Subject: 5-inch FPV racing quadcopter for filming

We are a small maker of FPV craft and sell through specialist dealers. Our pilots want a 5-inch racing quadcopter that also brings home good footage. Please design one. We expect to sell 300 a year at a middle price: cost matters, but flight and picture come first.

It carries an action camera of HERO5 to HERO7 size (62.3 x 44.9 x 24.6 mm, 117 g) and the pilot's own 19 mm square camera with an M8 lens. Both must look the same way, from at least 25° up to 25° down, set on the ground. The setting must hold against 0.3 N m. No propeller may show in a picture 90° wide. The action camera must come out at the field without tools, and its buttons and display must stay usable.

Pilots bring four-cell 14.8 V packs of up to 220 g with XT60 plugs, and 5-inch propellers with a 5 mm bore. Main boards must fit the standard 30.5 mm square hole pattern, small ones the 20 mm pattern. Control is on 900 MHz. Video is on 5.8 GHz, through a screw-on SMA antenna.

Without the pack it should weigh no more than 480 g. With the heaviest pack we want thrust of at least six times the take-off weight. It must go into our carrying case with its propellers on: 370 x 300 mm, 90 mm deep.

These craft crash. One corner should take 300 N from below without a lasting bend. When a corner is damaged, the owner must be able to replace it at a bench without stripping out the electronics, because dealers will stock the spares. Expect dust, dew and grass, but no flying in rain.

---

**1. What the flight asks of the structure**

I plan for 775 g at take-off: about 555 g of craft and a 220 g pack. Each motor should give about 14.5 N on a fresh pack, an estimate still to be tested. Four give 58 N.

- Pack on its deck: 0.22 kg x 58 N / 0.775 kg = 16.5 N, rounded up to 17.
- Camera cluster (148 g, centred about 22 mm ahead of its pivot when level), worst with a light pack and 700 g in all: 0.148 x 58 / 0.70 x 0.022 = 0.27 N m. At about 20° down the lever is 23 mm, which makes 0.28 N m. The brief's 0.3 N m is above both, but by only 7% on an estimated thrust, so this load must be worked out again once the thrust is measured.
- Hard landing: 300 N up under one motor, 122.5 mm from the middle.

**2. Room for a camera between the front propellers**

The motors stand on a 245 mm diagonal, with the arms 33° from the cross axis. That puts them 205.5 mm apart across and 133.4 mm fore and aft. The 127 mm discs then pass 78.5 mm apart at the nose and 6.4 mm apart at each side.

A square layout on the same diagonal leaves only 46 mm at the nose, and the camera's cradle is 64.5 mm wide. A square with 205.5 mm sides makes room for it, but is 332 mm long and misses the 300 mm case.

**3. The camera goes ahead of the body, at arm height**

On the cage's roof, the 44.9 mm camera alone would reach 92 mm even on feet of 23 mm, too tall for the case. At the nose, on feet of 38 mm, the whole craft is 85 mm tall with the cameras level. At 30° up, the nearest disc edge lies about 60° off the heading for the action camera and about 54° for the pilot's. Half the picture is 45°.

The cradle stays 5.2 mm clear of the left disc. The pilot's camera sits on top of it, so both tilt together.

**4. A tilt that stays put without a motor**

A servo would add mass and a part to break, for an angle that is set on the ground. Instead, two lugs of the TPU cradle straddle a PA12 nose bracket, and an M3 bolt squeezes them with 150 N. With a friction of 0.5 on two faces at a mean radius of 4.2 mm, that holds 2 x 0.5 x 150 x 0.0042 = 0.63 N m.

TPU creeps, so five disc springs sit under the lock nut. They add 0.6 mm of travel to about 0.35 mm in the lugs. A creep of 0.2 mm then costs about a fifth of the clamp force; without the springs it would cost more than half. The bracket stops the cradle at 30° up and 30° down.

**5. Four separate arms between two plates**

A one-piece frame has fewer joints, but one bent corner scraps it. Here each arm is held by two M3 bolts, 35 and 56 mm from the middle, between fingers of the middle plate (2.5 mm) and bottom plate (2 mm). The arms stop 30.5 mm from the middle. The 8 mm gap between the plates then houses the receiver and the video transmitter.

Arms and plates are aluminium 7075-T6. Carbon laminate would save about 50 g, but the workshop planned for this job does not cut it. That penalty is too dear, as section 10 shows.

The arm is 8 x 8 mm with a 5.5 mm bore. It is weakest at the outer bolt hole, where about 49 mm³ of section modulus remains: 49 x 500 MPa / 66.5 mm = 370 N at the motor.

**6. Power and the board stack**

- **Motors:** 2207 outrunners of 1,950 rpm/V, with the propeller directly on the shaft. They give 4.9 mN m/A, so 36 A at full thrust makes 0.18 N m, against a peak of 0.19. The steady rating is 0.1 N m, so full throttle is for seconds only.
- **Speed controller:** a four-in-one board, 45 A a motor.
- **Plug:** four motors draw 144 A at full thrust. The XT60 is rated 60 A, and 180 A in bursts.
- **Flight controller:** our own 37 mm board, above the speed controller on the same 30.5 mm pattern. Both sit in silicone grommets.
- **Cage:** the standoffs are 20 mm tall. The stack screws end 19.5 mm above the deck, which leaves 0.5 mm under the top plate.

**7. Soft parts where it hits the ground**

A TPU foot wraps each arm's end and reaches the floor 38 mm below the arm's top. At 30° down the cradle hangs 36 mm below that top, so feet of 23 mm would leave it 13 mm too low to set on the ground. Soft plastic under a motor screw would let it work loose, so each screw clamps a flanged metal sleeve, the arm and the motor. The sleeve's flange holds the foot.

The tail block and nose bracket are stiffer PA12. Aluminium spacers, 7.7 mm long in the 8 mm gap, limit how far the bolts can squeeze them.

**8. Making it, at 300 a year**

- **Plates and arms:** laser-cut, with no mould or die. The arms are then bored, and milled to 3 mm under the motor. All are anodised last.
- **Feet (1,200) and cradle (300):** moulded TPU. The foot needs a simple two-plate mould with draft. The cradle needs three slides, the dearest tool here.
- **Nose bracket and tail block:** sintered PA12, lying flat.
- **Standoffs and spacers:** turned 6061-T6.
- **Battery pad:** cut from self-adhesive foam.
- **Flight controller:** an FR4 board with its parts reflow-soldered.
- **Bought:** motors, propellers, speed controller, radios, antennas, cameras, strap and fasteners.

Wiring:
- Three leads run along the top of each arm under ties.
- The capacitor is tied to the rear left arm, and its leads share the supply tabs.
- The 143 mm control antenna hangs under the rear right arm.
- The pilot camera's lead has a loop under the top plate that pays out as the cameras tilt.
- The transmitter's plug carries pack voltage. It has five ways, so it cannot be swapped with the four-way 5 V plugs.

**9. Assembly and service**

1. Fit the transmitter and receiver to the bottom plate.
2. Lay on the arms, tail block with its antenna socket, nose bracket and spacers.
3. Put the stack screws and rear standoffs in the middle plate, lay it on, bolt through, and add the front standoffs.
4. Fit the feet, sleeves and motors.
5. Add the speed controller and solder its leads. Add the flight controller, plug in the harnesses and close the cage.
6. Load the cradle and bolt it to the nose.
7. Seat the capacitor against its arm, then fit antennas, ties, pad and strap. Check motor order and failsafe, then fit the propellers.

To change an arm, cut its ties, undo four motor screws and two frame bolts, and slide it out. The boards stay in. A new motor needs three joints resoldered at the speed controller's edge. The flight controller covers about half of each joint, 4.8 mm above the lower board, so it may have to be lifted.

**10. Check against the brief**

- **Case, 370 x 300 x 90 mm:** met, at 332 x 260 x 85 mm with the cameras level or lowered. Fully raised they reach 92 mm, so they must be set level first.
- **480 g without pack:** missed. The parts add up to about 555 g, some 50 g of it from the choice of aluminium. The arms and plates must be carbon from an outside cutter, with the arm's strength worked out anew. The 25 g still over must come off the motors: six times 0.70 kg needs only 41 N.
- **Thrust six times the weight:** to be tested. The estimate is 58 / (0.775 x 9.81) = 7.6 with the present motors; the lighter ones have none yet.
- **Tilt of 25° each way:** met, 30° each way for both cameras together, set on the ground. At 30° down the cradle clears the floor by 1.6 mm.
- **Holding 0.3 N m:** to be tested. I estimate 0.63 N m new, and 0.43 after creep and 30 K of cooling.
- **No propeller in a 90° picture:** met, about 54° to the nearest disc edge at the worst, from the pilot's camera at 30° up.
- **Camera change without tools:** to be tested. The path past the front left motor is free up to 15° of tilt. At 25° the cradle's soft lip must give by 0.5 mm.
- **Buttons and display:** met for both buttons and the front display, which have windows. Missed for a rear screen, which the cradle's back wall covers. The lugs and tilt stops need that wall. Question to the buyer: may the rear screen wait until the camera is drawn out?
- **300 N on a corner:** to be tested. The aluminium arm yields at about 370 N, but that sum does not cover a carbon arm, or the plates' fingers and bolts. All three must be worked out before release.
- **Replaceable corner:** met for an arm and its foot. With a new motor it is to be tested, because the flight controller partly covers the solder joints. If an iron can't reach them, our board's sides must be cut back there, and its receiver socket moved inward.
- **Camera sizes:** met. The cradle is 45.3 x 25 mm inside for a 44.9 x 24.6 mm body, and the holder 19.3 mm for 19 mm.
- **Packs, propellers, board patterns, radios and SMA:** met, with an XT60 and a 9 to 26 V speed controller for 16.8 V at full charge, 5 mm shafts, holes at 30.5 and 20 mm, 900 MHz and 5.8 GHz modules, and a 1/4-36 SMA thread.
- **Dust, dew and grass:** to be tested. The motors are open for cooling. The boards are open too, and need a protective coating against dew, which isn't in the model yet.
- **Price:** not costed. The cradle's mould is the main risk at this volume, so the price must be worked out before it is ordered.

The carbon frame and the lighter motors are not in the model below yet. Next:

1. Redraw the frame, pick the motors, then weigh the craft and measure its thrust. This holds up release.
2. Settle the rear screen with the buyer, and work out the price. Both hold up the cradle's mould, and release with it.

design.py (build123d, millimetres) builds the pieces and their assembly, and ends with product, the parts list, where each made piece names the folder of its shop programs. Its other words: bodies: what moves as one, the first standing still; joins: how the copies of a body hold; joints: a tree, each at 0 in the pose drawn; holds_by: the pair that keeps a setting, or hand, or load; stops: copies that meet at the end of a range; cables: drawn only; order: each copy with the way it comes from, and how far; show: about six seconds of the product at work; in_place: wound, tied or threaded where it sits; carries: the load of its use; yearly: how many are made in a year; spec: the ratings, loads, sizes and flows of such a product; drives: what moves each axis; tools: tool points with their payload; balances: it walks, flies, swims or balances. Part 1 of 2:

FILE: design.py
"""X points to the craft's right, y forward, z up; the origin is on the floor under the middle of the motors."""

from math import acos, atan2, cos, degrees, hypot, radians, sin, sqrt, tan

from build123d import *


# ---------------------------------------------------------------- Frame
DIAGONAL = 245
ARM_ANGLE = 33  # from the cross axis: a wide X
MOTOR_R = DIAGONAL / 2
ARM_W, ARM_T = 8, 8
ARM_TOP = 38  # above the floor: the skids keep the cradle clear of it at every tilt
ARM_ROOT = 30.5  # from the middle
ARM_BOLTS = (35, 56)  # from the middle
ARM_BORE, ARM_BORE_L = 5.5, 55  # lightens the arm from its root, along its neutral axis
PAD_T = 3
PAD_STEP, PAD_STEP_R = -15, 2  # the pad is thinned from below, outward of this line
PAD_CORNERS = [(13.5, 13.5, 5), (-3.5, 13.5, 16), (-21, ARM_W / 2, 10)]  # along the arm from the motor's axis, across, radius
MOTOR_PCD = 16  # 2207 motor: four M3 on a 16 mm cross
MOTOR_RELIEF = 7  # under the shaft's end screw
VENT_R, PAD_HOLE = 9.2, 5.5  # the motor's air windows, and the lightening holes under the outer three
M3_CLEAR, M2_CLEAR = 3.2, 2.2

MIDDLE_T, BOTTOM_T, TOP_T = 2.5, 2, 1.5
NOSE_Y, TAIL_Y = 54, -82.5
CAGE_HALF, DECK_HALF = 18.5, 17.5
FINGER_END, FINGER_R = 60.5, 2  # the plates' fingers clamp the arms
WAIST_R, CORNER_R = 5, 4
POST_X, POST_FRONT, POST_REAR = 14, 49.5, -1
POST_D, POST_H = 5, 20
POST_THREAD, POST_CORE = 9, 2.5  # M3, this deep from each end
TAIL_BOLT_X, TAIL_BOLT_Y = DECK_HALF - CORNER_R, TAIL_Y + CORNER_R
STACK_Y = 26
STACK_PITCH, MINI_PITCH = 30.5, 20  # the two standard board patterns
VTX_Y = -40
WIRE_HOLE, WIRE_HOLE_Y = 9, -3
KEY_HOLE = 6  # lets a hexagon key and a screw's head through the bottom plate
WINDOW_HALF, WINDOW_R, WINDOW_WEB = 12.5, 2, 3  # lightening windows under the boards and the battery pad
STACK_WINDOW, VTX_WINDOW = (15, 43), (-58, -22)  # from y to y
DECK_WINDOWS, TAIL_WINDOW = [(-46, -25), (-71, -50)], (-71, -61)

TOP_HALF = 18
TOP_WINDOW = 20
TOP_END_WINDOW = [(-9.5, 20.5), (0, 12.6), (9.5, 20.5)]  # from the round window's centre
TOP_SIDE_WINDOW = [(11, 5.6), (11, 19), (3.4, 12.4)]
TOP_WINDOW_R = 0.6
SMA_HOLE = 6.5  # SMA bulkhead, 1/4-36

ARM_BOTTOM = ARM_TOP - ARM_T
BELLY = ARM_BOTTOM - BOTTOM_T
DECK = ARM_TOP + MIDDLE_T
ROOF = DECK + POST_H
GAP_MID = ARM_TOP - ARM_T / 2

# ---------------------------------------------------------------- Plastic parts
PRINT_PLAY = 0.3
FOOT_CORNERS = [(15.5, 15.5, 7), (-4, 15.5, 18), (-18.5, 7.7, 0)]
FOOT_RIM, FOOT_PARTING, FOOT_SIDE = 0.2, 1.2, 10.4  # below the arm's top
FOOT_DRAFT, FOOT_PLAY = 1.5, 0.1
FOOT_SHUT_OFF = 4  # lean of the open end, where the mould's core shuts on the cavity
FOOT_WALL, FOOT_WELL, FOOT_BOSS, FOOT_POCKET = 2, 14, 10, 3.5
FOOT_COUNTERBORE, FOOT_SQUEEZE = 6.8, 0.2
LIMITER_D, LIMITER_L, LIMITER_FLANGE, LIMITER_FLANGE_T = 4.5, 3, 6.5, 0.7  # takes the motor screw's clamp load past the foot
SKID_TOP_D, SKID_D = 16, 4

BLOCK_L, BLOCK_WALL = 10, 2.4  # tail block
SMA_D, SMA_PITCH = 6.35, 0.706  # SMA: 1/4-36
SMA_HEX, SMA_NUT_H = 7.9, 2
SMA_THREAD, SMA_MATE, SMA_TAIL = 9, 4.3, 8
SMA_FLANGE_W, SMA_FLANGE_H, SMA_FLANGE_T, SMA_FLANGE_HOLES = 16, 5.7, 1.65, 12.2  # SMA two-hole flange
SPACER_SEAT, SPACER_H = POST_D + PRINT_PLAY, ARM_T - PRINT_PLAY

PIVOT_Y, PIVOT_Z = 63, GAP_MID
TILT, TILT_UP, TILT_DOWN = 25, 30, -30
KNUCKLE_HALF, KNUCKLE_H = 10.5, 15  # nose bracket's head
HORN_HALF, HORN_H = 5, 21  # the upper tilt stop
TONGUE_REAR = 45
LUG_R, LUG_T, LUG_ROOTS = 6, 5, (26, -15)  # the lugs run out as gussets to these heights on the cradle's back
LUG_LEAD_IN = 0.6  # spreads the lugs over the knuckle
PIVOT_D = 3
WASHER_D, WASHER_T = 9, 0.8  # ISO 7093, M3
DISCS, DISC_D, DISC_T, DISC_H = 5, 8, 0.4, 0.48  # DIN 2093 disc springs in series, each 0.6 high when free

# Camera cluster, from the pivot: x across, y along the view, z up.
GOPRO_W, GOPRO_D, GOPRO_H = 62.3, 24.6, 44.9  # GoPro HERO5 to HERO7 body
GOPRO_R, GOPRO_EDGE = 4, 1
CRADLE_LEFT, CRADLE_RIGHT = -34, 30.5
CRADLE_BACK, CRADLE_FLOOR = 7, -18
CRADLE_WALL, CRADLE_PLAY, CRADLE_EDGE, CRADLE_BEVEL = 1.5, 0.2, 2, 2.5
MOUTH_FLARE, MOUTH_L = 0.4, 9  # lets the camera enter at a slant
RIB_W, RIB_RAMP, RIB_Y, RIB_Z, RIB_GRIP = 2, 3, 9, 18, 0.5  # the camera presses each rib back by RIB_GRIP
MODE_W, MODE_H = 13, 26  # window for the mode button, and for a finger to push the camera out
CRADLE_D = GOPRO_D + 2 * (CRADLE_WALL + CRADLE_PLAY)
CRADLE_H = GOPRO_H + 2 * (CRADLE_WALL + CRADLE_PLAY)
CRADLE_FRONT, CRADLE_TOP = CRADLE_BACK + CRADLE_D, CRADLE_FLOOR + CRADLE_H
GOPRO_AT = (CRADLE_RIGHT - CRADLE_WALL - CRADLE_PLAY - GOPRO_W / 2, CRADLE_BACK + CRADLE_D / 2, CRADLE_FLOOR + CRADLE_H / 2)
COVER_W, COVER_H, COVER_D, COVER_R = 31.5, 30, 8, 5.5  # lens cover
COVER_AT = ((COVER_W - GOPRO_W) / 2, (GOPRO_H - COVER_H) / 2)  # x, z on the camera
DISPLAY_W, DISPLAY_H, DISPLAY_AT, DISPLAY_BEZEL = 19, 22, (16, 4), 2
SHUTTER_W, SHUTTER_AT = 15, (16.5, -1.5)  # x, y on the camera
LATCH_W, LATCH_L, LATCH_SLIT, LATCH_BARB, LATCH_NOSE, LATCH_LAND = 28, 5, 1.2, 3, 4, 0.6
HOLDER_X, HOLDER_REAR, HOLDER_FRONT, HOLDER_WALL, HOLDER_GUSSET = -5, 16.6, 28.4, 1, 3
FPV_W, FPV_D, FPV_THREAD = 19, 8, 8  # micro FPV camera with an M8 x 0.5 lens
HOLDER_IN = FPV_W + PRINT_PLAY
FPV_AT = (HOLDER_X, HOLDER_FRONT - HOLDER_WALL, CRADLE_TOP + HOLDER_IN / 2)

# ---------------------------------------------------------------- Motor 2207, heights from its mounting face
BELL_D, BELL_LIP, RING_WALL = 28, 1.4, 1
RING_Z, RING_TOP = 6.6, 14
PROP_SEAT, SEAT_D, SHAFT_TOP = 18.5, 11, 32.3
BASE_D, BASE_T, BASE_SKIRT = 27, 3.5, 6.1
TUBE_D = 11
STATOR_D, STATOR_H, STATOR_Z = 22, 7, 6.7
TEETH, TOOTH_W, YOKE_D, TIP_T, SLOT_OPENING = 12, 1.8, 13, 0.7, 1.4
COIL_END = 1.2
POLES, MAGNET_ARC, AIR_GAP = 14, 21, 0.2
BEARING_BORE, BEARING_D, BEARING_W, BEARING_SPLIT = 4, 9, 4, 5.6  # 684ZZ
BEARING_Z = (2, RING_TOP - BEARING_W)
SHAFT_D, SHAFT_BORE = 5, 2
SPOKES, SPOKE_W = 5, 3.2
LEAD_EXIT_W, LEAD_EXIT_H, LEAD_SLEEVE_L = 6.6, 3, 7
NUT_H, NUT_FLANGE = 6.3, 11.5

# ---------------------------------------------------------------- Propeller 5 x 4.5 x 3
HUB_D, HUB_H, HUB_EDGE, PROP_BORE = 13, 7, 0.4, 5.1
HUB_POCKETS, HUB_POCKET_D, HUB_POCKET_DEPTH = 6, 1.7, 5.5
BLADES, BLADE_CAMBER, TRAILING_EDGE = 3, 0.04, 0.2
BLADE_ROWS = [  # radius, leading edge y and z, trailing edge y and z, thickness
    (4, 4.5, 5.6, -4.5, 1.2, 2.6),
    (11, 6.4, 6.4, -6.8, 0.7, 2),
    (20, 7.7, 7.3, -7.9, 0.5, 1.7),
    (30, 7.7, 7.6, -7.7, 0.6, 1.4),
    (40, 6.6, 7.5, -6.6, 1.8, 1.2),
    (50, 4.6, 7, -5.9, 3.4, 0.9),
    (57, 2.2, 6.3, -5.5, 4, 0.7),
    (61, -0.4, 5.6, -5.3, 4.3, 0.5),
    (63.3, -3.4, 4.9, -5.2, 4.4, 0.35),
]
ROTORS = {  # the arm's heading, the sense seen from above (1: anticlockwise), the first blade's heading
    "front right": (ARM_ANGLE, -1, 35),
    "front left": (180 - ARM_ANGLE, 1, 19),
    "rear left": (180 + ARM_ANGLE, -1, 92),
    "rear right": (-ARM_ANGLE, 1, 91),
}

# ---------------------------------------------------------------- Electronics
BOARD_T, BOARD_HOLE, BOARD_R = 1.6, 4, 3
ESC_W, ESC_L = 40, 39
ESC_TAB_W, ESC_TAB_L = 18, 5
PHASE_PAD_X, PHASE_PITCH, PHASE_JOINT = 18.3, 4, (3.2, 3, 2)
FET_X, FET_W, CHIP_W, CHIP_PITCH, CHIP_H = 14.2, 3.3, 5, 9, 1
BATTERY_PAD_X, BATTERY_PAD_Y, BATTERY_JOINT = 4.5, -21.5, (6.5, 5, 2.6)
CAP_PAD = (7.3, -20)
FC_W = 37
M3_NUT_H = 2.4
GROMMET_D, GROMMET_LIP = 6, 2.4
GROMMET_H = BOARD_T + 2 * GROMMET_LIP
ESC_Z = DECK + M3_NUT_H + GROMMET_LIP
FC_Z = ESC_Z + GROMMET_H
SH_D, SH_H, SH_NOSE, SH_GRIP = 4.2, 2.9, 3, 1.8  # JST SH, 1.0 mm pitch, side entry
SH_INSET, SH_TIGHT = 0.8, 0.04
ESC_SOCKET = (-4, ESC_L / 2 - SH_INSET, 0)  # mouth x, y and heading on the board
FC_MOUTH = FC_W / 2 - SH_INSET
FC_SOCKETS = {"esc": (-4, FC_MOUTH, 0), "camera": (7, FC_MOUTH, 0), "receiver": (FC_MOUTH, -6, -90), "video": (0, -FC_MOUTH, 180)}
VTX_W, VTX_T, VTX_LIFT = 26, 1, 2
RX_W, RX_L, RX_T, RX_AT, TAPE_T = 11, 18, 3, (5, 6), 1  # clear of the key hole under the right rear standoff
CAP_D, CAP_L, CAP_AT, CAP_Z = 8, 20, 37.5, ARM_TOP - 2.5
XT60_W, XT60_H, XT60_L, XT60_BOOT = 16, 8.2, 16, 8  # XT60 male
XT60_AT, XT60_YAW = (-12, -65), -10
AXII_D, AXII_L, AXII_NECK, AXII_LID = 16, 15.5, 7.2, 10
DIPOLE_L, DIPOLE_BAR, DIPOLE_D, SLEEVE_L = 143, 46, 4, 6
DIPOLE_AT, DIPOLE_YAW, SLEEVE_AT = (75.2, -44), 10, 13
TIE_W, TIE_T, TIE_HEAD = 2.5, 1, (5, 4.7, 3.6)
ROOT_TIE, COAX_TIE, DIPOLE_TIE = 46, 65, 89.5  # from the middle
LEAD_D = 1.8  # motor leads, 20 AWG
LOOP_Y = STACK_Y - 2  # where the FPV camera's lead turns

FOAM_W, FOAM_L, FOAM_T, FOAM_Y, FOAM_R = 32, 54, 10, -48, 1
STRAP_W, STRAP_T, STRAP_Y, STITCH = 20, 1.2, -45, 13
STRAP_FLAP = [(-25.5, 28.5), (-8.5, 38), (20.5, 19)]  # x, and height above the arms
BUCKLE_X, BUCKLE_LOW, BUCKLE_HIGH, BUCKLE_WIRE = -21, 7, 23, 2  # heights above the arms

# ---------------------------------------------------------------- Places
ARM_PLACES = [Rot(0, 0, heading) for heading, _, _ in ROTORS.values()]
POSTS_FRONT = [(side * POST_X, POST_FRONT) for side in (1, -1)]
POSTS_REAR = [(side * POST_X, POST_REAR) for side in (1, -1)]
TAIL_BOLTS = [(side * TAIL_BOLT_X, TAIL_BOLT_Y) for side in (1, -1)]
FRAME_BOLTS = [(r * cos(radians(heading)), r * sin(radians(heading))) for heading, _, _ in ROTORS.values() for r in ARM_BOLTS] + TAIL_BOLTS
MOTOR_HOLES = [(MOTOR_PCD / 2 * cos(radians(a)), MOTOR_PCD / 2 * sin(radians(a))) for a in range(45, 360, 90)]
PAD_HOLES = [(VENT_R, 0), (0, VENT_R), (0, -VENT_R)]


def square(pitch, y=0):
    """The four holes of a board pattern."""
    return [(i * pitch / 2, y + j * pitch / 2) for j in (1, -1) for i in (1, -1)]


STACK_HOLES, VTX_HOLES = square(STACK_PITCH, STACK_Y), square(MINI_PITCH, VTX_Y)


def outline(corners):
    """A polygon through (x, y, radius) corners, each rounded by its radius."""
    with BuildSketch(mode=Mode.PRIVATE) as shape:
        with BuildLine():
            Polyline([corner[:2] for corner in corners], close=True)
        make_face()
        for x, y, radius in corners:
            if radius:
                fillet(shape.vertices().sort_by_distance((x, y, 0))[0], radius)
    return shape.sketch


def across_x(half):
    """Corners of the +y half, and their twins."""
    return half + [(x, -y, r) for x, y, r in reversed(half)]


def across_y(half):
    """Corners of the +x half, and their twins."""
    return half + [(-x, y, r) for x, y, r in reversed(half)]


# ================================================================ Arms and plates
def arm_outline():
    return outline(across_x(PAD_CORNERS + [(ARM_ROOT - MOTOR_R, ARM_W / 2, 0.5)]))


def make_arm():
    """Origin: the motor's axis on the arm's top face; +x points outward."""
    with BuildPart() as arm:
        extrude(arm_outline(), amount=ARM_T, dir=(0, 0, -1))
        with BuildSketch(Plane.XZ):
            add(outline([(PAD_STEP, -ARM_T - 1, 0), (20, -ARM_T - 1, 0), (20, -PAD_T, 0), (PAD_STEP, -PAD_T, PAD_STEP_R)]))
        extrude(amount=20, both=True, mode=Mode.SUBTRACT)
        with Locations(*MOTOR_HOLES, *[(r - MOTOR_R, 0) for r in ARM_BOLTS]):
            Hole(M3_CLEAR / 2)
        Hole(MOTOR_RELIEF / 2)
        with Locations(*PAD_HOLES):
            Hole(PAD_HOLE / 2)
        with BuildSketch(Plane.YZ.offset(ARM_ROOT - MOTOR_R)):
            with Locations((0, -ARM_T / 2)):
                Circle(ARM_BORE / 2)
        extrude(amount=ARM_BORE_L, mode=Mode.SUBTRACT)
    return arm.part


def body_outline():
    """The outline that the middle and bottom plates share."""
    c, s, half = cos(radians(ARM_ANGLE)), sin(radians(ARM_ANGLE)), ARM_W / 2
    flank = lambda x, side: x * tan(radians(ARM_ANGLE)) + side * half / c
    finger = [(FINGER_END * c - side * half * s, FINGER_END * s + side * half * c, FINGER_R) for side in (1, -1)]
    return outline(across_y([
        (DECK_HALF, TAIL_Y, CORNER_R),
        (DECK_HALF, -flank(DECK_HALF, 1), WAIST_R),
        *[(x, -y, r) for x, y, r in finger],
        (CAGE_HALF, -flank(CAGE_HALF, -1), WAIST_R),
        (CAGE_HALF, flank(CAGE_HALF, -1), WAIST_R),
        *reversed(finger),
        (CAGE_HALF, flank(CAGE_HALF, 1), WAIST_R),
        (CAGE_HALF, NOSE_Y, CAGE_HALF - POST_X),
    ]))


MIDDLE_HOLES = {M2_CLEAR: square(MINI_PITCH, STACK_Y), M3_CLEAR: FRAME_BOLTS + POSTS_FRONT + POSTS_REAR + STACK_HOLES, WIRE_HOLE: [(0, WIRE_HOLE_Y)]}
BOTTOM_HOLES = {M2_CLEAR: square(MINI_PITCH, STACK_Y) + VTX_HOLES, M3_CLEAR: FRAME_BOLTS + POSTS_FRONT + STACK_HOLES, KEY_HOLE: POSTS_REAR}
TOP_HOLES = {M3_CLEAR: POSTS_FRONT + POSTS_REAR, SMA_HOLE: [(0, POST_REAR + 1)]}


def plain_window(span):
    return outline(across_y([(WINDOW_HALF, y, WINDOW_R) for y in span]))


def board_window(span, middle):
    """A cross that passes between the four holes of the small board pattern."""
    neck = MINI_PITCH / 2 - WINDOW_WEB
    corners = [(neck, span[0]), (neck, middle - neck), (WINDOW_HALF, middle - neck), (WINDOW_HALF, middle + neck), (neck, middle + neck), (neck, span[1])]
    return outline(across_y([(x, y, WINDOW_R) for x, y in corners]))


def body_plate(thickness, holes, windows):
    with BuildPart() as plate:
        extrude(body_outline(), amount=thickness, dir=(0, 0, 1))
        with BuildSketch():
            for d, places in holes.items():
                with Locations(*places):
                    Circle(d / 2)
        extrude(amount=thickness, mode=Mode.SUBTRACT)
        for window in windows:
            extrude(window, amount=thickness, dir=(0, 0, 1), mode=Mode.SUBTRACT)
    return plate.part


def make_middle_plate():
    return body_plate(MIDDLE_T, MIDDLE_HOLES, [board_window(STACK_WINDOW, STACK_Y), *map(plain_window, DECK_WINDOWS)])


def make_bottom_plate():
    return body_plate(BOTTOM_T, BOTTOM_HOLES, [board_window(STACK_WINDOW, STACK_Y), board_window(VTX_WINDOW, VTX_Y), plain_window(TAIL_WINDOW)])


def make_top_plate():
    with BuildPart() as plate:
        with BuildSketch():
            with Locations((0, (POST_FRONT + POST_REAR) / 2)):
                RectangleRounded(2 * TOP_HALF, POST_FRONT - POST_REAR + 2 * CORNER_R, CORNER_R)
            for d, places in TOP_HOLES.items():
                with Locations(*places):
                    Circle(d / 2, mode=Mode.SUBTRACT)
        extrude(amount=TOP_T)
        with BuildSketch(Plane.XY.shift_origin((0, STACK_Y, 0))):
            Circle(TOP_WINDOW / 2)
        extrude(amount=TOP_T, mode=Mode.SUBTRACT)
        for end in (1, -1):
            for window, side in ((TOP_END_WINDOW, 1), (TOP_SIDE_WINDOW, 1), (TOP_SIDE_WINDOW, -1)):
                triangle = outline([(side * x, STACK_Y + end * y, TOP_WINDOW_R) for x, y in window])
                extrude(triangle, amount=TOP_T, dir=(0, 0, 1), mode=Mode.SUBTRACT)
    return plate.part


# ================================================================ Turned parts
EDGE_BREAK = 0.2


def make_standoff():
    with BuildPart() as post:
        with BuildSketch():
            Circle(POST_D / 2)
        extrude(amount=POST_H)
        chamfer(post.edges().filter_by(GeomType.CIRCLE), EDGE_BREAK)
        Hole(POST_CORE / 2)
        with Locations(Pos(0, 0, POST_H), Rot(180, 0, 0)):
            Hole(3 / 2, depth=POST_THREAD)
    return post.part


def make_spacer():
    """Locates a printed part between the plates, and limits how far its bolt can squeeze it"""
    with BuildPart() as spacer:
        with BuildSketch():
            Circle(POST_D / 2)
        extrude(amount=SPACER_H)
        chamfer(spacer.edges().filter_by(GeomType.CIRCLE), EDGE_BREAK)
        Hole(M3_CLEAR / 2)
    return spacer.part


# ================================================================ Plastic parts
def foot_body():
    """The foot's outside: a bumper with a landing skid under it, widest just below its rim."""
    with BuildPart() as body:
        with BuildSketch(Plane.XY.offset(-FOOT_PARTING)):
            add(outline(across_x(FOOT_CORNERS)))
        widest = body.pending_faces[0]
        extrude(amount=FOOT_SIDE - FOOT_PARTING, dir=(0, 0, -1), taper=FOOT_DRAFT)
        chamfer(body.edges().group_by(Axis.Z)[0].filter_by(lambda e: e.center().X > FOOT_CORNERS[-1][0] + 1), 1)
        split(bisect_by=Plane((FOOT_CORNERS[-1][0], 0, -FOOT_PARTING), z_dir=(1, 0, tan(radians(FOOT_SHUT_OFF)))))
        extrude(widest, amount=FOOT_PARTING - FOOT_RIM, dir=(0, 0, 1), taper=25)
        with Locations((0, 0, -ARM_TOP)):
            Cone(SKID_D / 2, SKID_TOP_D / 2, ARM_TOP - FOOT_SIDE, align=(Align.CENTER, Align.CENTER, Align.MIN))
    return body.part


def foot_nest():
    """The room for the arm's end, and the pockets that keep the foot's walls even."""
    with BuildPart() as nest:
        with BuildSketch(Plane.XY.offset(-PAD_T)):
            add(arm_outline())
            offset(amount=FOOT_PLAY)
        extrude(amount=PAD_T, dir=(0, 0, 1), taper=-FOOT_DRAFT)
        with BuildSketch(Plane.XY.offset(-ARM_T - FOOT_PLAY)):
            add(arm_outline())
            with Locations((PAD_STEP + PAD_STEP_R + FOOT_PLAY, 0)):
                Rectangle(20, 40, align=(Align.MAX, Align.CENTER), mode=Mode.INTERSECT)
        extrude(amount=ARM_T + FOOT_PLAY - PAD_T, dir=(0, 0, 1), taper=-FOOT_DRAFT)
        with BuildSketch(Plane.XY.offset(-PAD_T)):
            Circle(MOTOR_RELIEF / 2)
        extrude(amount=-FOOT_WELL, taper=8)
        with BuildSketch(Plane.XY.offset(-PAD_T)):
            add(arm_outline())
            with Locations((min(x for x, _ in MOTOR_HOLES) + FOOT_WALL, 0)):
                Rectangle(40, 40, align=(Align.MIN, Align.CENTER), mode=Mode.INTERSECT)
            Circle(MOTOR_PCD / 2, mode=Mode.SUBTRACT)
            with Locations(*MOTOR_HOLES):
                Circle(FOOT_BOSS / 2, mode=Mode.SUBTRACT)
            with PolarLocations(MOTOR_PCD, 4, 45):
                Rectangle(MOTOR_PCD, FOOT_WALL, mode=Mode.SUBTRACT)
            with Locations((-VENT_R, 0)):
                Circle(FOOT_POCKET / 2)
        extrude(amount=FOOT_SIDE - FOOT_WALL - PAD_T, dir=(0, 0, -1))
    return nest.part


def make_foot():
    """Origin as the arm's. The flanges of four sleeves hold it; the motor's screws clamp metal only."""
    floor = LIMITER_L + FOOT_SQUEEZE
    with BuildPart() as foot:
        add(foot_body())
        add(foot_nest(), mode=Mode.SUBTRACT)
        with BuildSketch(Plane.XY.offset(-PAD_T)):
            with Locations(*MOTOR_HOLES):
                Circle(LIMITER_D / 2)
        extrude(amount=-floor, mode=Mode.SUBTRACT)
        with BuildSketch(Plane.XY.offset(-PAD_T - floor)):
            with Locations(*MOTOR_HOLES):
                Circle(FOOT_COUNTERBORE / 2)
        extrude(amount=-ARM_TOP, taper=-FOOT_DRAFT, mode=Mode.SUBTRACT)
    return foot.part


def make_tail_block():
    """Closes the gap at the tail. A pocket keys the antenna socket's flange; the nut stands outside, where a spanner reaches it. Origin: the middle of its rear face's lower edge."""
    pocket_w = SMA_FLANGE_W + 2 * PRINT_PLAY
    with BuildPart() as block:
        with BuildSketch():
            add(outline(across_y([(DECK_HALF, 0, CORNER_R), (DECK_HALF, BLOCK_L, 2)])))
            with Locations(*[(x, y - TAIL_Y) for x, y in TAIL_BOLTS]):
                Circle(SPACER_SEAT / 2, mode=Mode.SUBTRACT)
            with Locations((0, BLOCK_WALL + SMA_FLANGE_T)):
                Rectangle(pocket_w, BLOCK_L, align=(Align.CENTER, Align.MIN), mode=Mode.SUBTRACT)
        extrude(amount=ARM_T, dir=(0, 0, 1))
        with BuildSketch(Plane.XZ.offset(-BLOCK_WALL)):
            with Locations((0, ARM_T / 2)):
                SlotOverall(pocket_w, SMA_FLANGE_H + PRINT_PLAY)
        extrude(amount=-SMA_FLANGE_T, mode=Mode.SUBTRACT)
        with BuildSketch(Plane.XZ):
            with Locations((0, ARM_T / 2)):
                Circle(SMA_HOLE / 2)
        extrude(amount=-BLOCK_L, mode=Mode.SUBTRACT)
    return block.part


def make_nose_bracket():
    """A tongue between the plates, and a knuckle whose lower flat and horn stop the cradle. The horn meets it 20 from the pivot,
    so that the pivot's play cannot close the gap at the top plate in which the FPV camera's lead lies. Origin: the pivot"""
    shoulder, half = NOSE_Y + PRINT_PLAY - PIVOT_Y, KNUCKLE_H / 2
    flat = lambda angle, z: (CRADLE_BACK - z * sin(radians(angle))) / cos(radians(angle))
    with BuildPart() as bracket:
        with BuildSketch(Plane.YZ):
            add(outline([(shoulder, -half, 2), (flat(TILT_DOWN, -half), -half, 1), (flat(TILT_UP, 0), 0, CRADLE_BACK + 2), (flat(TILT_UP, half), half, 1), (shoulder, half, 2)]))
        extrude(amount=KNUCKLE_HALF, both=True)
        chamfer(bracket.edges().filter_by(Plane.YZ), LUG_LEAD_IN)
        with BuildSketch(Plane.YZ):
            add(outline([(shoulder, ARM_T / 2, 0), (flat(TILT_UP, half - 2), half - 2, 0), (flat(TILT_UP, HORN_H), HORN_H, 1), (shoulder, HORN_H, 1)]))
        extrude(amount=HORN_HALF, both=True)
        with BuildSketch(Plane.XY.offset(-ARM_T / 2)):
            add(outline(across_y([(CAGE_HALF, TONGUE_REAR - PIVOT_Y, 2), (CAGE_HALF, shoulder, CAGE_HALF - POST_X)])))
            with Locations(*[(x, y - PIVOT_Y) for x, y in POSTS_FRONT]):
                Circle(SPACER_SEAT / 2, mode=Mode.SUBTRACT)
        extrude(amount=ARM_T, dir=(0, 0, 1))
        with BuildSketch(Plane.YZ):
            Circle(M3_CLEAR / 2 + 0.1)
        extrude(amount=KNUCKLE_HALF, both=True, mode=Mode.SUBTRACT)
    return bracket.part


def mouth_section(x, flare):
    """The sleeve's inside across x, widened all round by flare."""
    with BuildSketch(Plane.YZ.offset(x), mode=Mode.PRIVATE) as section:
        with Locations(GOPRO_AT[1:]):
            Rectangle(GOPRO_D + 2 * (CRADLE_PLAY + flare), GOPRO_H + 2 * (CRADLE_PLAY + flare))
        chamfer(section.vertices(), GOPRO_EDGE + 2 * flare)
    return section.sketch


def cradle_room():
    """The room for the action camera, flared at its mouth."""
    with BuildPart(mode=Mode.PRIVATE) as room:
        with BuildSketch(Plane.XZ.offset(-CRADLE_BACK - CRADLE_WALL)):
            with Locations((GOPRO_AT[0] - 5, GOPRO_AT[2])):
                RectangleRounded(GOPRO_W + 2 * CRADLE_PLAY + 10, GOPRO_H + 2 * CRADLE_PLAY, GOPRO_R + CRADLE_PLAY)
        extrude(amount=-GOPRO_D - 2 * CRADLE_PLAY)
        chamfer(room.edges().filter_by(Plane.XZ), GOPRO_EDGE)
        loft([mouth_section(CRADLE_LEFT, MOUTH_FLARE), mouth_section(CRADLE_LEFT + MOUTH_L, 0)])
    return room.part


def shutter_window():
    with BuildSketch(Plane.XY.offset(CRADLE_TOP), mode=Mode.PRIVATE) as window:
        with Locations((GOPRO_AT[0] + SHUTTER_AT[0], GOPRO_AT[1] + SHUTTER_AT[1])):
            RectangleRounded(SHUTTER_W, SHUTTER_W, 2)
    return window.sketch


def mode_window():
    with BuildSketch(Plane.YZ.offset(CRADLE_RIGHT), mode=Mode.PRIVATE) as window:
        with Locations(GOPRO_AT[1:]):
            SlotOverall(MODE_H, MODE_W, rotation=90)
    return window.sketch


def make_cradle():
    """A soft sleeve that stretches over the action camera, with the FPV camera's holder on top. Origin: the pivot.

    The camera is changed on the craft, without tools: turn the front left propeller aside, bend the latch back, push the camera 50 to
    the left through the mode window, and draw it out in a curve, its free end swinging 30 degrees forward past the motor.
    The flared mouth leaves room for this up to 15 degrees of tilt; at 25 its soft front lip gives 0.5.
    """
    gx, gy, gz = GOPRO_AT
    corner = GOPRO_R + CRADLE_PLAY + CRADLE_WALL
    inside, rib = CRADLE_BACK + CRADLE_WALL, CRADLE_PLAY + RIB_GRIP
    with BuildPart() as cradle:
        with BuildSketch(Plane.XZ.offset(-CRADLE_BACK)):
            add(outline([(CRADLE_LEFT, CRADLE_FLOOR, 0), (CRADLE_RIGHT, CRADLE_FLOOR, corner), (CRADLE_RIGHT, CRADLE_TOP, corner), (CRADLE_LEFT, CRADLE_TOP, 0)]))
        extrude(amount=CRADLE_D, dir=(0, 1, 0))
        closed = lambda edge: edge.center().X > CRADLE_LEFT + 1
        chamfer(cradle.edges().filter_by(closed).group_by(Axis.Y)[0], CRADLE_BEVEL)
        fillet(cradle.edges().filter_by(closed).group_by(Axis.Y)[-1], CRADLE_EDGE)
        add(cradle_room(), mode=Mode.SUBTRACT)

        # two grip ribs on each wall, from a ramp behind the mouth to the closed end: they hold the camera with about 20 N
        start, closed_end = CRADLE_LEFT + MOUTH_L + 1, CRADLE_RIGHT - CRADLE_WALL
        for side in (1, -1):
            for plane, wall, end, offsets in ((Plane.XY, gy + side * (GOPRO_D / 2 + CRADLE_PLAY), closed_end, (gz + RIB_Z, gz - RIB_Z)),
                                              (Plane.XZ, gz + side * (GOPRO_H / 2 + CRADLE_PLAY), closed_end - GOPRO_R / 4, (-gy - RIB_Y, -gy + RIB_Y))):
                with BuildSketch(*[plane.offset(across) for across in offsets]):
                    Polygon((start, wall), (start + RIB_RAMP, wall - side * rib), (end, wall - side * rib), (end, wall), align=None)
                extrude(amount=RIB_W / 2, both=True)

        # slot for the lens cover, windows for the status display and the two buttons
        with BuildSketch(Plane.XZ.offset(-CRADLE_FRONT)):
            with Locations((gx + COVER_AT[0] - 5, gz + COVER_AT[1])):
                RectangleRounded(COVER_W + 2 * CRADLE_PLAY + 10, COVER_H + 2 * CRADLE_PLAY, COVER_R)
            with Locations((gx + DISPLAY_AT[0], gz + DISPLAY_AT[1])):
                RectangleRounded(DISPLAY_W, DISPLAY_H, 0.5)
        extrude(amount=CRADLE_WALL + GOPRO_EDGE + CRADLE_PLAY, mode=Mode.SUBTRACT)
        extrude(shutter_window(), amount=-CRADLE_WALL - rib, mode=Mode.SUBTRACT)
        extrude(mode_window(), amount=-CRADLE_WALL, mode=Mode.SUBTRACT)

        # latch: a tongue of the back wall, whose barb lies against 1.8 of the camera's flat side and holds about 20 N more
        catch = gx - GOPRO_W / 2
        with BuildSketch(Plane.XY.offset(gz)):
            Polygon((catch - LATCH_NOSE, CRADLE_BACK), (CRADLE_LEFT + MOUTH_L, CRADLE_BACK), (CRADLE_LEFT + MOUTH_L, inside), (catch, inside),
                    (catch, inside + LATCH_BARB), (catch - LATCH_LAND, inside + LATCH_BARB), (catch - LATCH_NOSE, inside), align=None)
        extrude(amount=LATCH_W / 2, both=True)
        with BuildSketch(Plane.XZ.offset(-CRADLE_BACK)):
            with Locations(*[(CRADLE_LEFT, gz + side * (LATCH_W + LATCH_SLIT) / 2) for side in (1, -1)]):
                SlotOverall(2 * LATCH_L, LATCH_SLIT)
        extrude(amount=-CRADLE_WALL, mode=Mode.SUBTRACT)

        # FPV camera holder
        holder_w, holder_top = HOLDER_IN + 2 * HOLDER_WALL, CRADLE_TOP + HOLDER_IN + HOLDER_WALL
        with BuildSketch(Plane.YZ.offset(HOLDER_X)):
            Polygon((HOLDER_REAR - HOLDER_GUSSET, CRADLE_TOP), (HOLDER_FRONT, CRADLE_TOP), (HOLDER_FRONT, holder_top), (HOLDER_REAR, holder_top), (HOLDER_REAR, CRADLE_TOP + 2 * HOLDER_GUSSET), align=None)
        extrude(amount=holder_w / 2, both=True)
        fillet(cradle.edges().filter_by(Axis.Y).group_by(Axis.Z)[-1], HOLDER_WALL)
        with BuildSketch(Plane.XZ.offset(-FPV_AT[1])):
            with Locations((HOLDER_X, FPV_AT[2])):
                Rectangle(HOLDER_IN, HOLDER_IN)
        extrude(amount=FPV_AT[1] - CRADLE_BACK, mode=Mode.SUBTRACT)
        with BuildSketch(Plane.XZ.offset(-FPV_AT[1])):
            with Locations((HOLDER_X, FPV_AT[2])):
                Circle(FPV_THREAD / 2 + PRINT_PLAY)
        extrude(amount=-HOLDER_WALL, mode=Mode.SUBTRACT)

        # two lugs straddle the nose bracket; their gussets carry the cameras' weight to the top wall and the floor
        upper, lower = (degrees(atan2(z, CRADLE_BACK) + side * acos(LUG_R / hypot(CRADLE_BACK, z))) for side, z in zip((1, -1), LUG_ROOTS))
        with BuildSketch(Plane.YZ.offset(KNUCKLE_HALF), Plane.YZ.offset(-KNUCKLE_HALF - LUG_T)):
            with BuildLine():
                eye = CenterArc((0, 0), LUG_R, upper, 360 + lower - upper)
                Polyline(eye @ 0, *[(CRADLE_BACK, z) for z in LUG_ROOTS], eye @ 1)
            make_face()
            Circle(PIVOT_D / 2, mode=Mode.SUBTRACT)
        extrude(amount=LUG_T, dir=(1, 0, 0))
    return cradle.part


def make_battery_pad():
    with BuildPart() as pad:
        with BuildSketch():
            RectangleRounded(FOAM_W, FOAM_L, FOAM_R)
        extrude(amount=FOAM_T)
    return pad.part


# ================================================================ Propellers (bought)
def blade_section(row, sense):
    """A cambered NACA four-digit aerofoil, from the trailing edge over the top, round the nose and back underneath."""
    r, lead_y, lead_z, trail_y, trail_z, thick = row
    nose, chord = Vector(r, sense * lead_y, lead_z), Vector(0, sense * (trail_y - lead_y), trail_z - lead_z)
    up = Vector(0, sense * (lead_z - trail_z), trail_y - lead_y).normalized() * -1
    points = []
    for k in range(-8, 9):
        s = 1 - cos(radians(90 * k / 8))
        half = 5 * thick * (0.2969 * sqrt(s) - 0.126 * s - 0.3516 * s**2 + 0.2843 * s**3 - 0.1036 * s**4) + TRAILING_EDGE / 2 * s
        points.append(nose + chord * s + up * (BLADE_CAMBER * chord.length * 4 * s * (1 - s) + (half if k < 0 else -half)))
    skin = Edge.make_spline(points, parameters=list(range(len(points))))
    return Face(Wire([skin, Edge.make_line(points[-1], points[0])]))


def propeller(sense):
    """Origin: the middle of the hub's lower face."""
    with BuildPart() as prop:
        Cylinder(HUB_D / 2, HUB_H, align=(Align.CENTER, Align.CENTER, Align.MIN))
        fillet(prop.edges().group_by(Axis.Z)[-1], HUB_EDGE)
        blade = loft([blade_section(row, sense) for row in BLADE_ROWS], mode=Mode.PRIVATE)
        with PolarLocations(0, BLADES):
            add(blade)
        with BuildSketch():
            with PolarLocations((HUB_D + PROP_BORE) / 4, HUB_POCKETS):
                Circle(HUB_POCKET_D / 2)
        extrude(amount=HUB_POCKET_DEPTH, mode=Mode.SUBTRACT)
        Hole(PROP_BORE / 2)
    return prop.part


def make_propeller_ccw():
    return propeller(1)


def make_propeller_cw():
    return propeller(-1)


# ================================================================ Motor (bought); origin: the middle of its mounting face, leads toward -x
def ring(outer, inner, z0, z1):
    with BuildPart(mode=Mode.PRIVATE) as part:
        with BuildSketch(Plane.XY.offset(z0)):
            Circle(outer / 2)
            if inner:
                Circle(inner / 2, mode=Mode.SUBTRACT)
        extrude(amount=z1 - z0)
    return part.part


def make_motor_base():
    with BuildPart() as base:
        with BuildSketch(Plane.XZ):
            Polygon((BEARING_D / 2, 0), (BASE_D / 2 - 1, 0), (BASE_D / 2, 1.5), (BASE_D / 2, BASE_SKIRT), (BASE_D / 2 - 0.8, BASE_SKIRT), (BASE_D / 2 - 0.8, BASE_T),
                    (TUBE_D / 2 + 0.4, BASE_T), (TUBE_D / 2 + 0.4, STATOR_Z), (TUBE_D / 2, STATOR_Z), (TUBE_D / 2, RING_TOP), (BEARING_D / 2, RING_TOP),
                    (BEARING_D / 2, BEARING_Z[1]), (BEARING_D / 2 - 0.5, BEARING_Z[1]), (BEARING_D / 2 - 0.5, BEARING_Z[0] + BEARING_W), (BEARING_D / 2, BEARING_Z[0] + BEARING_W), align=None)
        revolve(axis=Axis.Z)
        with BuildSketch():
            with PolarLocations(VENT_R, 4):
                RectangleRounded(5, 6, 1.5)  # air windows between the four arms
            with Locations(*MOTOR_HOLES):
                Circle(3 / 2)
        extrude(amount=BASE_T, mode=Mode.SUBTRACT)
        with Locations((-BASE_D / 2, 0, 0)):
            Box(6, LEAD_EXIT_W, 2 * LEAD_EXIT_H, mode=Mode.SUBTRACT)  # the leads' exit
    return base.part


def make_motor_lead_sleeve():
    with BuildPart() as sleeve:
        with BuildSketch(Plane.YZ.offset(1.5 - BASE_D / 2)):
            with Locations((0, LEAD_EXIT_H / 2)):
                RectangleRounded(LEAD_EXIT_W, LEAD_EXIT_H, 1.2)
                RectangleRounded(LEAD_EXIT_W - 0.6, LEAD_EXIT_H - 0.6, 0.9, mode=Mode.SUBTRACT)
        extrude(amount=-LEAD_SLEEVE_L)
    return sleeve.part


def stator_section():
    with BuildSketch(mode=Mode.PRIVATE) as sheet:
        Circle(STATOR_D / 2)
        Circle(STATOR_D / 2 - TIP_T, mode=Mode.SUBTRACT)
        with PolarLocations(STATOR_D / 2, TEETH, 180 / TEETH):
            Rectangle(3 * TIP_T, SLOT_OPENING, mode=Mode.SUBTRACT)
        Circle(YOKE_D / 2)
        with PolarLocations((YOKE_D + STATOR_D - TIP_T) / 4 - 0.2, TEETH):
            Rectangle((STATOR_D - YOKE_D) / 2, TOOTH_W)
        Circle(TUBE_D / 2, mode=Mode.SUBTRACT)
    return sheet.sketch


def make_motor_stator():
    with BuildPart() as stator:
        with BuildSketch(Plane.XY.offset(STATOR_Z)):
            add(stator_section())
        extrude(amount=STATOR_H)
    return stator.part


def make_motor_windings():
    """Twelve coils, and the links between them underneath."""
    inner, outer = YOKE_D / 2 + 0.2, STATOR_D / 2 - TIP_T - 0.4
    sections = []
    for r in (inner, outer):
        with BuildSketch(Plane.YZ.offset(r)) as turn:
            with Locations((0, STATOR_Z + STATOR_H / 2)):
                RectangleRounded(2 * r * tan(radians(180 / TEETH)) - 0.3, STATOR_H + 2 * COIL_END, COIL_END)
        sections.append(turn.sketch)
    with BuildPart() as coil:
        loft(sections)
        with Locations((0, 0, STATOR_Z + STATOR_H / 2)):
            Box(STATOR_D, TOOTH_W, STATOR_H, mode=Mode.SUBTRACT)
    with BuildPart() as windings:
        add(ring(2 * inner + 3, 2 * inner + 1, STATOR_Z - COIL_END - 0.6, STATOR_Z - COIL_END + 0.3))
        with PolarLocations(0, TEETH):
            add(coil.part)
    return windings.part


def make_motor_bell():
    rim, hub = BELL_D / 2, SEAT_D / 2
    with BuildPart() as bell:
        with BuildSketch(Plane.XZ):
            with BuildLine():
                Polyline((hub, PROP_SEAT), (SHAFT_D / 2, PROP_SEAT), (SHAFT_D / 2, RING_TOP), (BEARING_SPLIT / 2, RING_TOP), (hub, PROP_SEAT - 2), (rim - 4, RING_TOP + 1.4), (rim - 2.6, RING_TOP),
                         (rim - RING_WALL / 2, RING_TOP), (rim - RING_WALL / 2, RING_TOP - BELL_LIP), (rim, RING_TOP - BELL_LIP), (rim, RING_TOP + 0.6))
                ThreePointArc((rim, RING_TOP + 0.6), (rim - 4, RING_TOP + 3.1), (hub, PROP_SEAT))
            make_face()
        revolve(axis=Axis.Z)
        with BuildSketch(Plane.XY.offset(RING_TOP)) as windows:
            Circle(rim - 1.3)
            Circle(hub + 1, mode=Mode.SUBTRACT)
            with PolarLocations(rim / 2, SPOKES):
                Rectangle(rim, SPOKE_W, mode=Mode.SUBTRACT)
            fillet(windows.vertices(), 1.2)
        extrude(amount=PROP_SEAT - RING_TOP, mode=Mode.SUBTRACT)
    return bell.part


def make_motor_flux_ring():
    with BuildPart() as flux:
        add(ring(BELL_D, BELL_D - 2 * RING_WALL, RING_Z, RING_TOP))
        chamfer(flux.edges().group_by(Axis.Z)[0].sort_by(SortBy.RADIUS)[-1], 0.3)
        add(ring(BELL_D, BELL_D - RING_WALL, RING_TOP - BELL_LIP, RING_TOP), mode=Mode.SUBTRACT)  # seat of the bell's lip
    return flux.part


def make_motor_magnet():
    with BuildPart() as magnet:
        with BuildSketch(Plane.XZ):
            with Locations((STATOR_D / 2 + AIR_GAP, RING_TOP)):
                Rectangle(BELL_D / 2 - RING_WALL - STATOR_D / 2 - AIR_GAP, STATOR_H, align=(Align.MIN, Align.MAX))
        revolve(axis=Axis.Z, revolution_arc=MAGNET_ARC)
    return magnet.part


def make_motor_shaft():
    with BuildPart() as shaft:
        add(ring(BEARING_BORE, SHAFT_BORE, BEARING_Z[0], RING_TOP))
        add(ring(SHAFT_D, SHAFT_BORE, RING_TOP, SHAFT_TOP))
        chamfer(shaft.edges().group_by(Axis.Z)[-1].sort_by(SortBy.RADIUS)[-1], 0.4)
    return shaft.part


def make_motor_bearing_inner():
    return ring(BEARING_SPLIT, BEARING_BORE, 0, BEARING_W)


def make_motor_bearing_outer():
    with BuildPart() as outer:
        add(ring(BEARING_D, BEARING_D - 1.2, 0, BEARING_W))
        add(ring(BEARING_D - 1.2, BEARING_SPLIT + 0.1, 0.3, BEARING_W - 0.3))  # balls, cage and shields
    return outer.part


def make_motor_washer():
    return ring(BEARING_SPLIT, SHAFT_BORE + 0.2, BEARING_Z[0] - 0.5, BEARING_Z[0])


def make_prop_nut():
    with BuildPart() as nut:
        with BuildSketch(Plane.XZ):
            Polygon((0, 0), (NUT_FLANGE / 2, 0), (NUT_FLANGE / 2, 0.7), (3.8, 1.6), (3.8, NUT_H - 0.7), (3.1, NUT_H), (0, NUT_H), align=None)
        revolve(axis=Axis.Z)
        with BuildSketch():
            RegularPolygon(8 / 2, 6, major_radius=False)
        extrude(amount=NUT_H - 1.9)
        Hole(SHAFT_D / 2)
    return nut.part


# ================================================================ Boards and their fittings
PHASE_PADS = [(side * PHASE_PAD_X, (k - 2.5) * PHASE_PITCH) for side in (1, -1) for k in range(6)]


def make_speed_controller():
    """Bought: the board with a half bridge beside each motor pad, and a processor over a gate driver for each motor."""
    with BuildPart() as board:
        with BuildSketch():
            add(outline(across_y([(ESC_TAB_W / 2, -ESC_L / 2 - ESC_TAB_L, 1), (ESC_TAB_W / 2, -ESC_L / 2, 1), (ESC_W / 2, -ESC_L / 2, BOARD_R), (ESC_W / 2, ESC_L / 2, BOARD_R)])))
            with Locations(*square(STACK_PITCH)):
                Circle(BOARD_HOLE / 2, mode=Mode.SUBTRACT)
        extrude(amount=BOARD_T, dir=(0, 0, 1))
        with BuildSketch(Plane.XY.offset(BOARD_T / 2)):
            with GridLocations(2 * FET_X, PHASE_PITCH, 2, 6):
                Rectangle(FET_W, FET_W)
            with GridLocations(CHIP_PITCH, CHIP_PITCH, 2, 2):
                Rectangle(CHIP_W, CHIP_W)
        extrude(amount=BOARD_T / 2 + CHIP_H, both=True)
    return board.part


def solder_joint(size):
    """A tinned pad with its bead of solder."""
    width, length, height = size
    with BuildPart() as joint:
        with BuildSketch():
            RectangleRounded(width, length, 0.45 * length)
        extrude(amount=height)
        fillet(joint.edges().group_by(Axis.Z)[-1], 0.4 * length)
    return joint.part


def make_flight_controller():
    with BuildPart() as board:
        with BuildSketch():
            RectangleRounded(FC_W, FC_W, BOARD_R)
            with Locations(*square(STACK_PITCH)):
                Circle(BOARD_HOLE / 2, mode=Mode.SUBTRACT)
        extrude(amount=BOARD_T)
    return board.part


def make_grommet():
    """Origin: the board's underside."""
    with BuildPart() as grommet:
        add(ring(GROMMET_D, 3, -GROMMET_LIP, 0))
        add(ring(BOARD_HOLE, 3, 0, BOARD_T))
        add(ring(GROMMET_D, 3, BOARD_T, BOARD_T + GROMMET_LIP))
        ends = grommet.edges().filter_by(GeomType.CIRCLE).group_by(Axis.Z)
        fillet([end.sort_by(SortBy.RADIUS)[-1] for end in (ends[0], ends[-1])], 0.6)
    return grommet.part


def sh_socket(ways):
    """Origin: the middle of its mouth's lower edge; the mouth faces +y."""
    with BuildPart() as socket:
        Box(ways + 2, SH_D, SH_H, align=(Align.CENTER, Align.MAX, Align.MIN))
        with Locations((0, 0, SH_H / 2)):
            Box(ways + 1, SH_NOSE, SH_H - 0.9, align=(Align.CENTER, Align.MAX, Align.CENTER), mode=Mode.SUBTRACT)
    return socket.part


def sh_plug(ways):
    with BuildPart() as plug:
        with Locations((0, 0, SH_H / 2)):
            Box(ways + 1 + SH_TIGHT, SH_NOSE, SH_H - 0.9, align=(Align.CENTER, Align.MAX, Align.CENTER))
            Box(ways + 2, SH_GRIP, SH_H - 0.3, align=(Align.CENTER, Align.MIN, Align.CENTER))
    return plug.part


def make_video_transmitter():
    with BuildPart() as vtx:
        with BuildSketch():
            RectangleRounded(VTX_W, VTX_W, BOARD_R)
            with Locations(*square(MINI_PITCH)):
                Circle(M2_CLEAR / 2, mode=Mode.SUBTRACT)
        extrude(amount=VTX_T)
        with BuildSketch(Plane.XY.offset(VTX_T)):
            RectangleRounded(14, 17, 0.8)  # screening can
            with Locations((0, -VTX_W / 2 + 2)):
                Rectangle(3.5, 4)  # MMCX socket
        extrude(amount=2.8)
    return vtx.part


def make_receiver():
    """A board in heat-shrink sleeve"""
    with BuildPart() as receiver:
        Box(RX_W, RX_L, RX_T, align=(Align.CENTER, Align.CENTER, Align.MIN))
        fillet(receiver.edges().filter_by(Axis.Y), 1)
    return receiver.part


def make_foam_tape():
    with BuildPart() as tape:
        Box(RX_W - 2, RX_L - 2, TAPE_T, align=(Align.CENTER, Align.CENTER, Align.MIN))
    return tape.part


def make_capacitor():
    """Its axis is z, the leads leave at z = 0."""
    with BuildPart() as can:
        add(ring(CAP_D, 0, 0, CAP_L))
        fillet(can.edges().filter_by(GeomType.CIRCLE), 0.6)
        add(ring(CAP_D - 2, 0, CAP_L - 0.3, CAP_L), mode=Mode.SUBTRACT)
        with Locations((0, 0, 2.5)):
            Torus(CAP_D / 2 + 0.5, 0.9, mode=Mode.SUBTRACT)  # the crimp at the seal
    return can.part


def make_capacitor_vent():
    return ring(CAP_D - 2, 0, CAP_L - 0.3, CAP_L - 0.1)


def xt60_section(inset=0):
    w, h = XT60_W / 2 - inset, XT60_H / 2 - inset
    return outline(across_x([(w, h, 0.5), (-w + 2.6, h, 0.5), (-w, h - 2.6, 0.5)]))


def make_power_plug():
    """Origin: the middle of its mouth; the leads leave along +z."""
    with BuildPart() as plug:
        extrude(xt60_section(), amount=XT60_L, dir=(0, 0, 1))
        extrude(xt60_section(0.9), amount=XT60_L / 2, dir=(0, 0, 1), mode=Mode.SUBTRACT)
    return plug.part

def make_power_plug_pin():
    with BuildPart() as pin:
        add(ring(3.5, 0, 1, XT60_L / 2))
        fillet(pin.edges().group_by(Axis.Z)[0], 0.8)
        Box(0.5, 4, XT60_L - 3, mode=Mode.SUBTRACT)  # the pin is slit to spring
    return pin.part


def make_power_plug_boot():
    with BuildPart() as boot:
        with BuildSketch(Plane.XY.offset(XT60_L)):
            RectangleRounded(XT60_W - 1, XT60_H - 0.6, 2)
        extrude(amount=XT60_BOOT, taper=7)
    return boot.part


def make_sma_socket():
    """Origin: the flange's face behind the thread, which points to +z."""
    with BuildPart() as socket:
        with BuildSketch():
            SlotOverall(SMA_FLANGE_W, SMA_FLANGE_H)
            with GridLocations(SMA_FLANGE_HOLES, 0, 2, 1):
                Circle(M2_CLEAR / 2, mode=Mode.SUBTRACT)
        extrude(amount=-SMA_FLANGE_T)
        add(ring(SMA_D, 0, -SMA_FLANGE_T, SMA_THREAD))
        add(ring(3, 0, -SMA_TAIL, -SMA_FLANGE_T))
    return socket.part


def make_video_antenna():
    """Origin: the face of its coupling nut; the cap lies toward +z."""
    r, top = AXII_D / 2, AXII_NECK + AXII_L
    with BuildPart() as antenna:
        with BuildSketch(Plane.XZ):
            add(outline([(0, 0, 0), (3.8, 0, 0), (3.8, AXII_NECK - 1.5, 0), (5, AXII_NECK - 1.5, 0), (r, AXII_NECK + 2, 2), (r, top, 2.5), (0, top, 0)]))
        revolve(axis=Axis.Z)
        with BuildSketch():
            RegularPolygon(SMA_HEX / 2, 6, major_radius=False)
        extrude(amount=5.5)
        add(ring(SMA_D, 0, 0, SMA_MATE), mode=Mode.SUBTRACT)
        add(ring(AXII_LID, AXII_LID - 1, top - 0.3, top), mode=Mode.SUBTRACT)  # the ring in the cap's end
    return antenna.part


def make_dipole():
    """Origin: its middle; the elements lie along y, the coax enters the stem from -x."""
    with BuildPart() as dipole:
        with BuildSketch():
            half = [(0.65, DIPOLE_BAR / 2), (0.65, DIPOLE_L / 2 - 12), (1.5, DIPOLE_L / 2 - 11), (1.5, DIPOLE_L / 2 - 1), (0.7, DIPOLE_L / 2), (0, DIPOLE_L / 2)]
            half = [(DIPOLE_D / 2, DIPOLE_BAR / 2 - 1), *half]
            Polygon(*half, *[(x, -y) for x, y in reversed(half)], align=None)
        revolve(axis=Axis.Y)
        with Locations(*[Pos(0, side * SLEEVE_AT, 0) * Rot(90, 0, 0) for side in (1, -1)]):
            add(make_dipole_sleeve(), mode=Mode.SUBTRACT)
        Cylinder(DIPOLE_D / 2 - 0.3, 10, rotation=(0, -90, 0), align=(Align.CENTER, Align.CENTER, Align.MIN))
    return dipole.part


def make_dipole_sleeve():
    """Heat-shrink tube over the joint of each element."""
    return ring(DIPOLE_D, DIPOLE_D - 0.6, -SLEEVE_L / 2, SLEEVE_L / 2)


# ================================================================ Cameras (bought)
def make_action_camera():
    """Origin: the middle of its body; it looks along +y."""
    with BuildPart() as body:
        with BuildSketch(Plane.XZ):
            RectangleRounded(GOPRO_W, GOPRO_H, GOPRO_R)
        extrude(amount=GOPRO_D / 2, both=True)
        chamfer(body.edges().filter_by(Plane.XZ), GOPRO_EDGE)
        with BuildSketch(Plane.XZ.offset(-GOPRO_D / 2)):
            with Locations(DISPLAY_AT):
                RectangleRounded(DISPLAY_W - 2 * DISPLAY_BEZEL, DISPLAY_H - 2 * DISPLAY_BEZEL, 1)
        extrude(amount=0.6, mode=Mode.SUBTRACT)
        with BuildSketch(Plane.XY.offset(GOPRO_H / 2)):
            with Locations(SHUTTER_AT):
                RectangleRounded(SHUTTER_W - 2, SHUTTER_W - 2, 3)
        extrude(amount=-1, mode=Mode.SUBTRACT)
        with BuildSketch(Plane.YZ.offset(-GOPRO_W / 2)):  # seam of the socket door, and its catch
            with Locations((0, -6)):
                RectangleRounded(17, 23, 2)
                RectangleRounded(16, 22, 1.5, mode=Mode.SUBTRACT)
            with Locations((0, -12)):
                SlotOverall(9, 5)
        extrude(amount=0.4, mode=Mode.SUBTRACT)
        with BuildSketch(Plane.XZ.offset(-GOPRO_D / 2)):  # lens cover
            with Locations(COVER_AT):
                RectangleRounded(COVER_W, COVER_H, COVER_R)
        extrude(amount=-COVER_D)
        chamfer(body.edges().group_by(Axis.Y)[-1], 0.8)
        with BuildSketch(Plane.XZ.offset(-GOPRO_D / 2 - COVER_D)):
            with Locations(COVER_AT):
                RectangleRounded(COVER_W - 4, COVER_H - 4, COVER_R - 2)
        extrude(amount=3, mode=Mode.SUBTRACT)
    return body.part


def make_action_camera_lens():
    with BuildPart() as glass:
        with BuildSketch():
            RectangleRounded(COVER_W - 4, COVER_H - 4, COVER_R - 2)
        extrude(amount=2.7)
        with Locations((0, 0, 2.7)):
            Cone(8, 10, 1, align=(Align.CENTER, Align.CENTER, Align.MAX), mode=Mode.SUBTRACT)
        add(ring(14, 12, 1.7, 2.3))
        with BuildSketch(Plane.XZ):
            with BuildLine():
                Polyline((0, 2.7), (0, 1.7), (5, 1.7))
                RadiusArc((5, 1.7), (0, 2.7), -13)
            make_face()
        revolve(axis=Axis.Z)
    return glass.part


def make_action_camera_display():
    with BuildPart() as display:
        with BuildSketch():
            RectangleRounded(DISPLAY_W - 2 * DISPLAY_BEZEL, DISPLAY_H - 2 * DISPLAY_BEZEL, 1)
        extrude(amount=0.5)
    return display.part


def make_action_camera_button():
    with BuildPart() as button:
        with BuildSketch():
            RectangleRounded(SHUTTER_W - 2.6, SHUTTER_W - 2.6, 2.7)
        extrude(amount=1)
        add(ring(6.5, 5.3, 0.7, 1), mode=Mode.SUBTRACT)
    return button.part


def make_fpv_camera():
    """Lens holder and sensor board. Origin: the middle of its front face; it looks along +z."""
    with BuildPart() as camera:
        with BuildSketch():
            RectangleRounded(FPV_W, FPV_W, 1.5)
        extrude(amount=-FPV_D)
        add(ring(FPV_THREAD, 0, -6, 0), mode=Mode.SUBTRACT)
    return camera.part


def make_fpv_camera_plug():
    with BuildPart() as plug:
        with Locations((0, -4.5, -FPV_D)):
            Box(10, 4, 4.5, align=(Align.CENTER, Align.CENTER, Align.MAX))
    return plug.part


def make_fpv_lens():
    with BuildPart() as lens:
        with BuildSketch(Plane.XZ):
            with BuildLine():
                Polyline((0, 8.6), (0, -5), (FPV_THREAD / 2, -5), (FPV_THREAD / 2, 4), (6.2, 4.6), (6.2, 7.6), (5.6, 8.2), (4.6, 8.2), (4.2, 7.6))
                RadiusArc((4.2, 7.6), (0, 8.6), -9.4)
            make_face()
        revolve(axis=Axis.Z)
    return lens.part


def make_fpv_lock_ring():
    with BuildPart() as lock:
        add(ring(15, FPV_THREAD, HOLDER_WALL, HOLDER_WALL + 2.2))
        chamfer(lock.edges().group_by(Axis.Z)[-1].sort_by(SortBy.RADIUS)[-1], 0.5)
    return lock.part
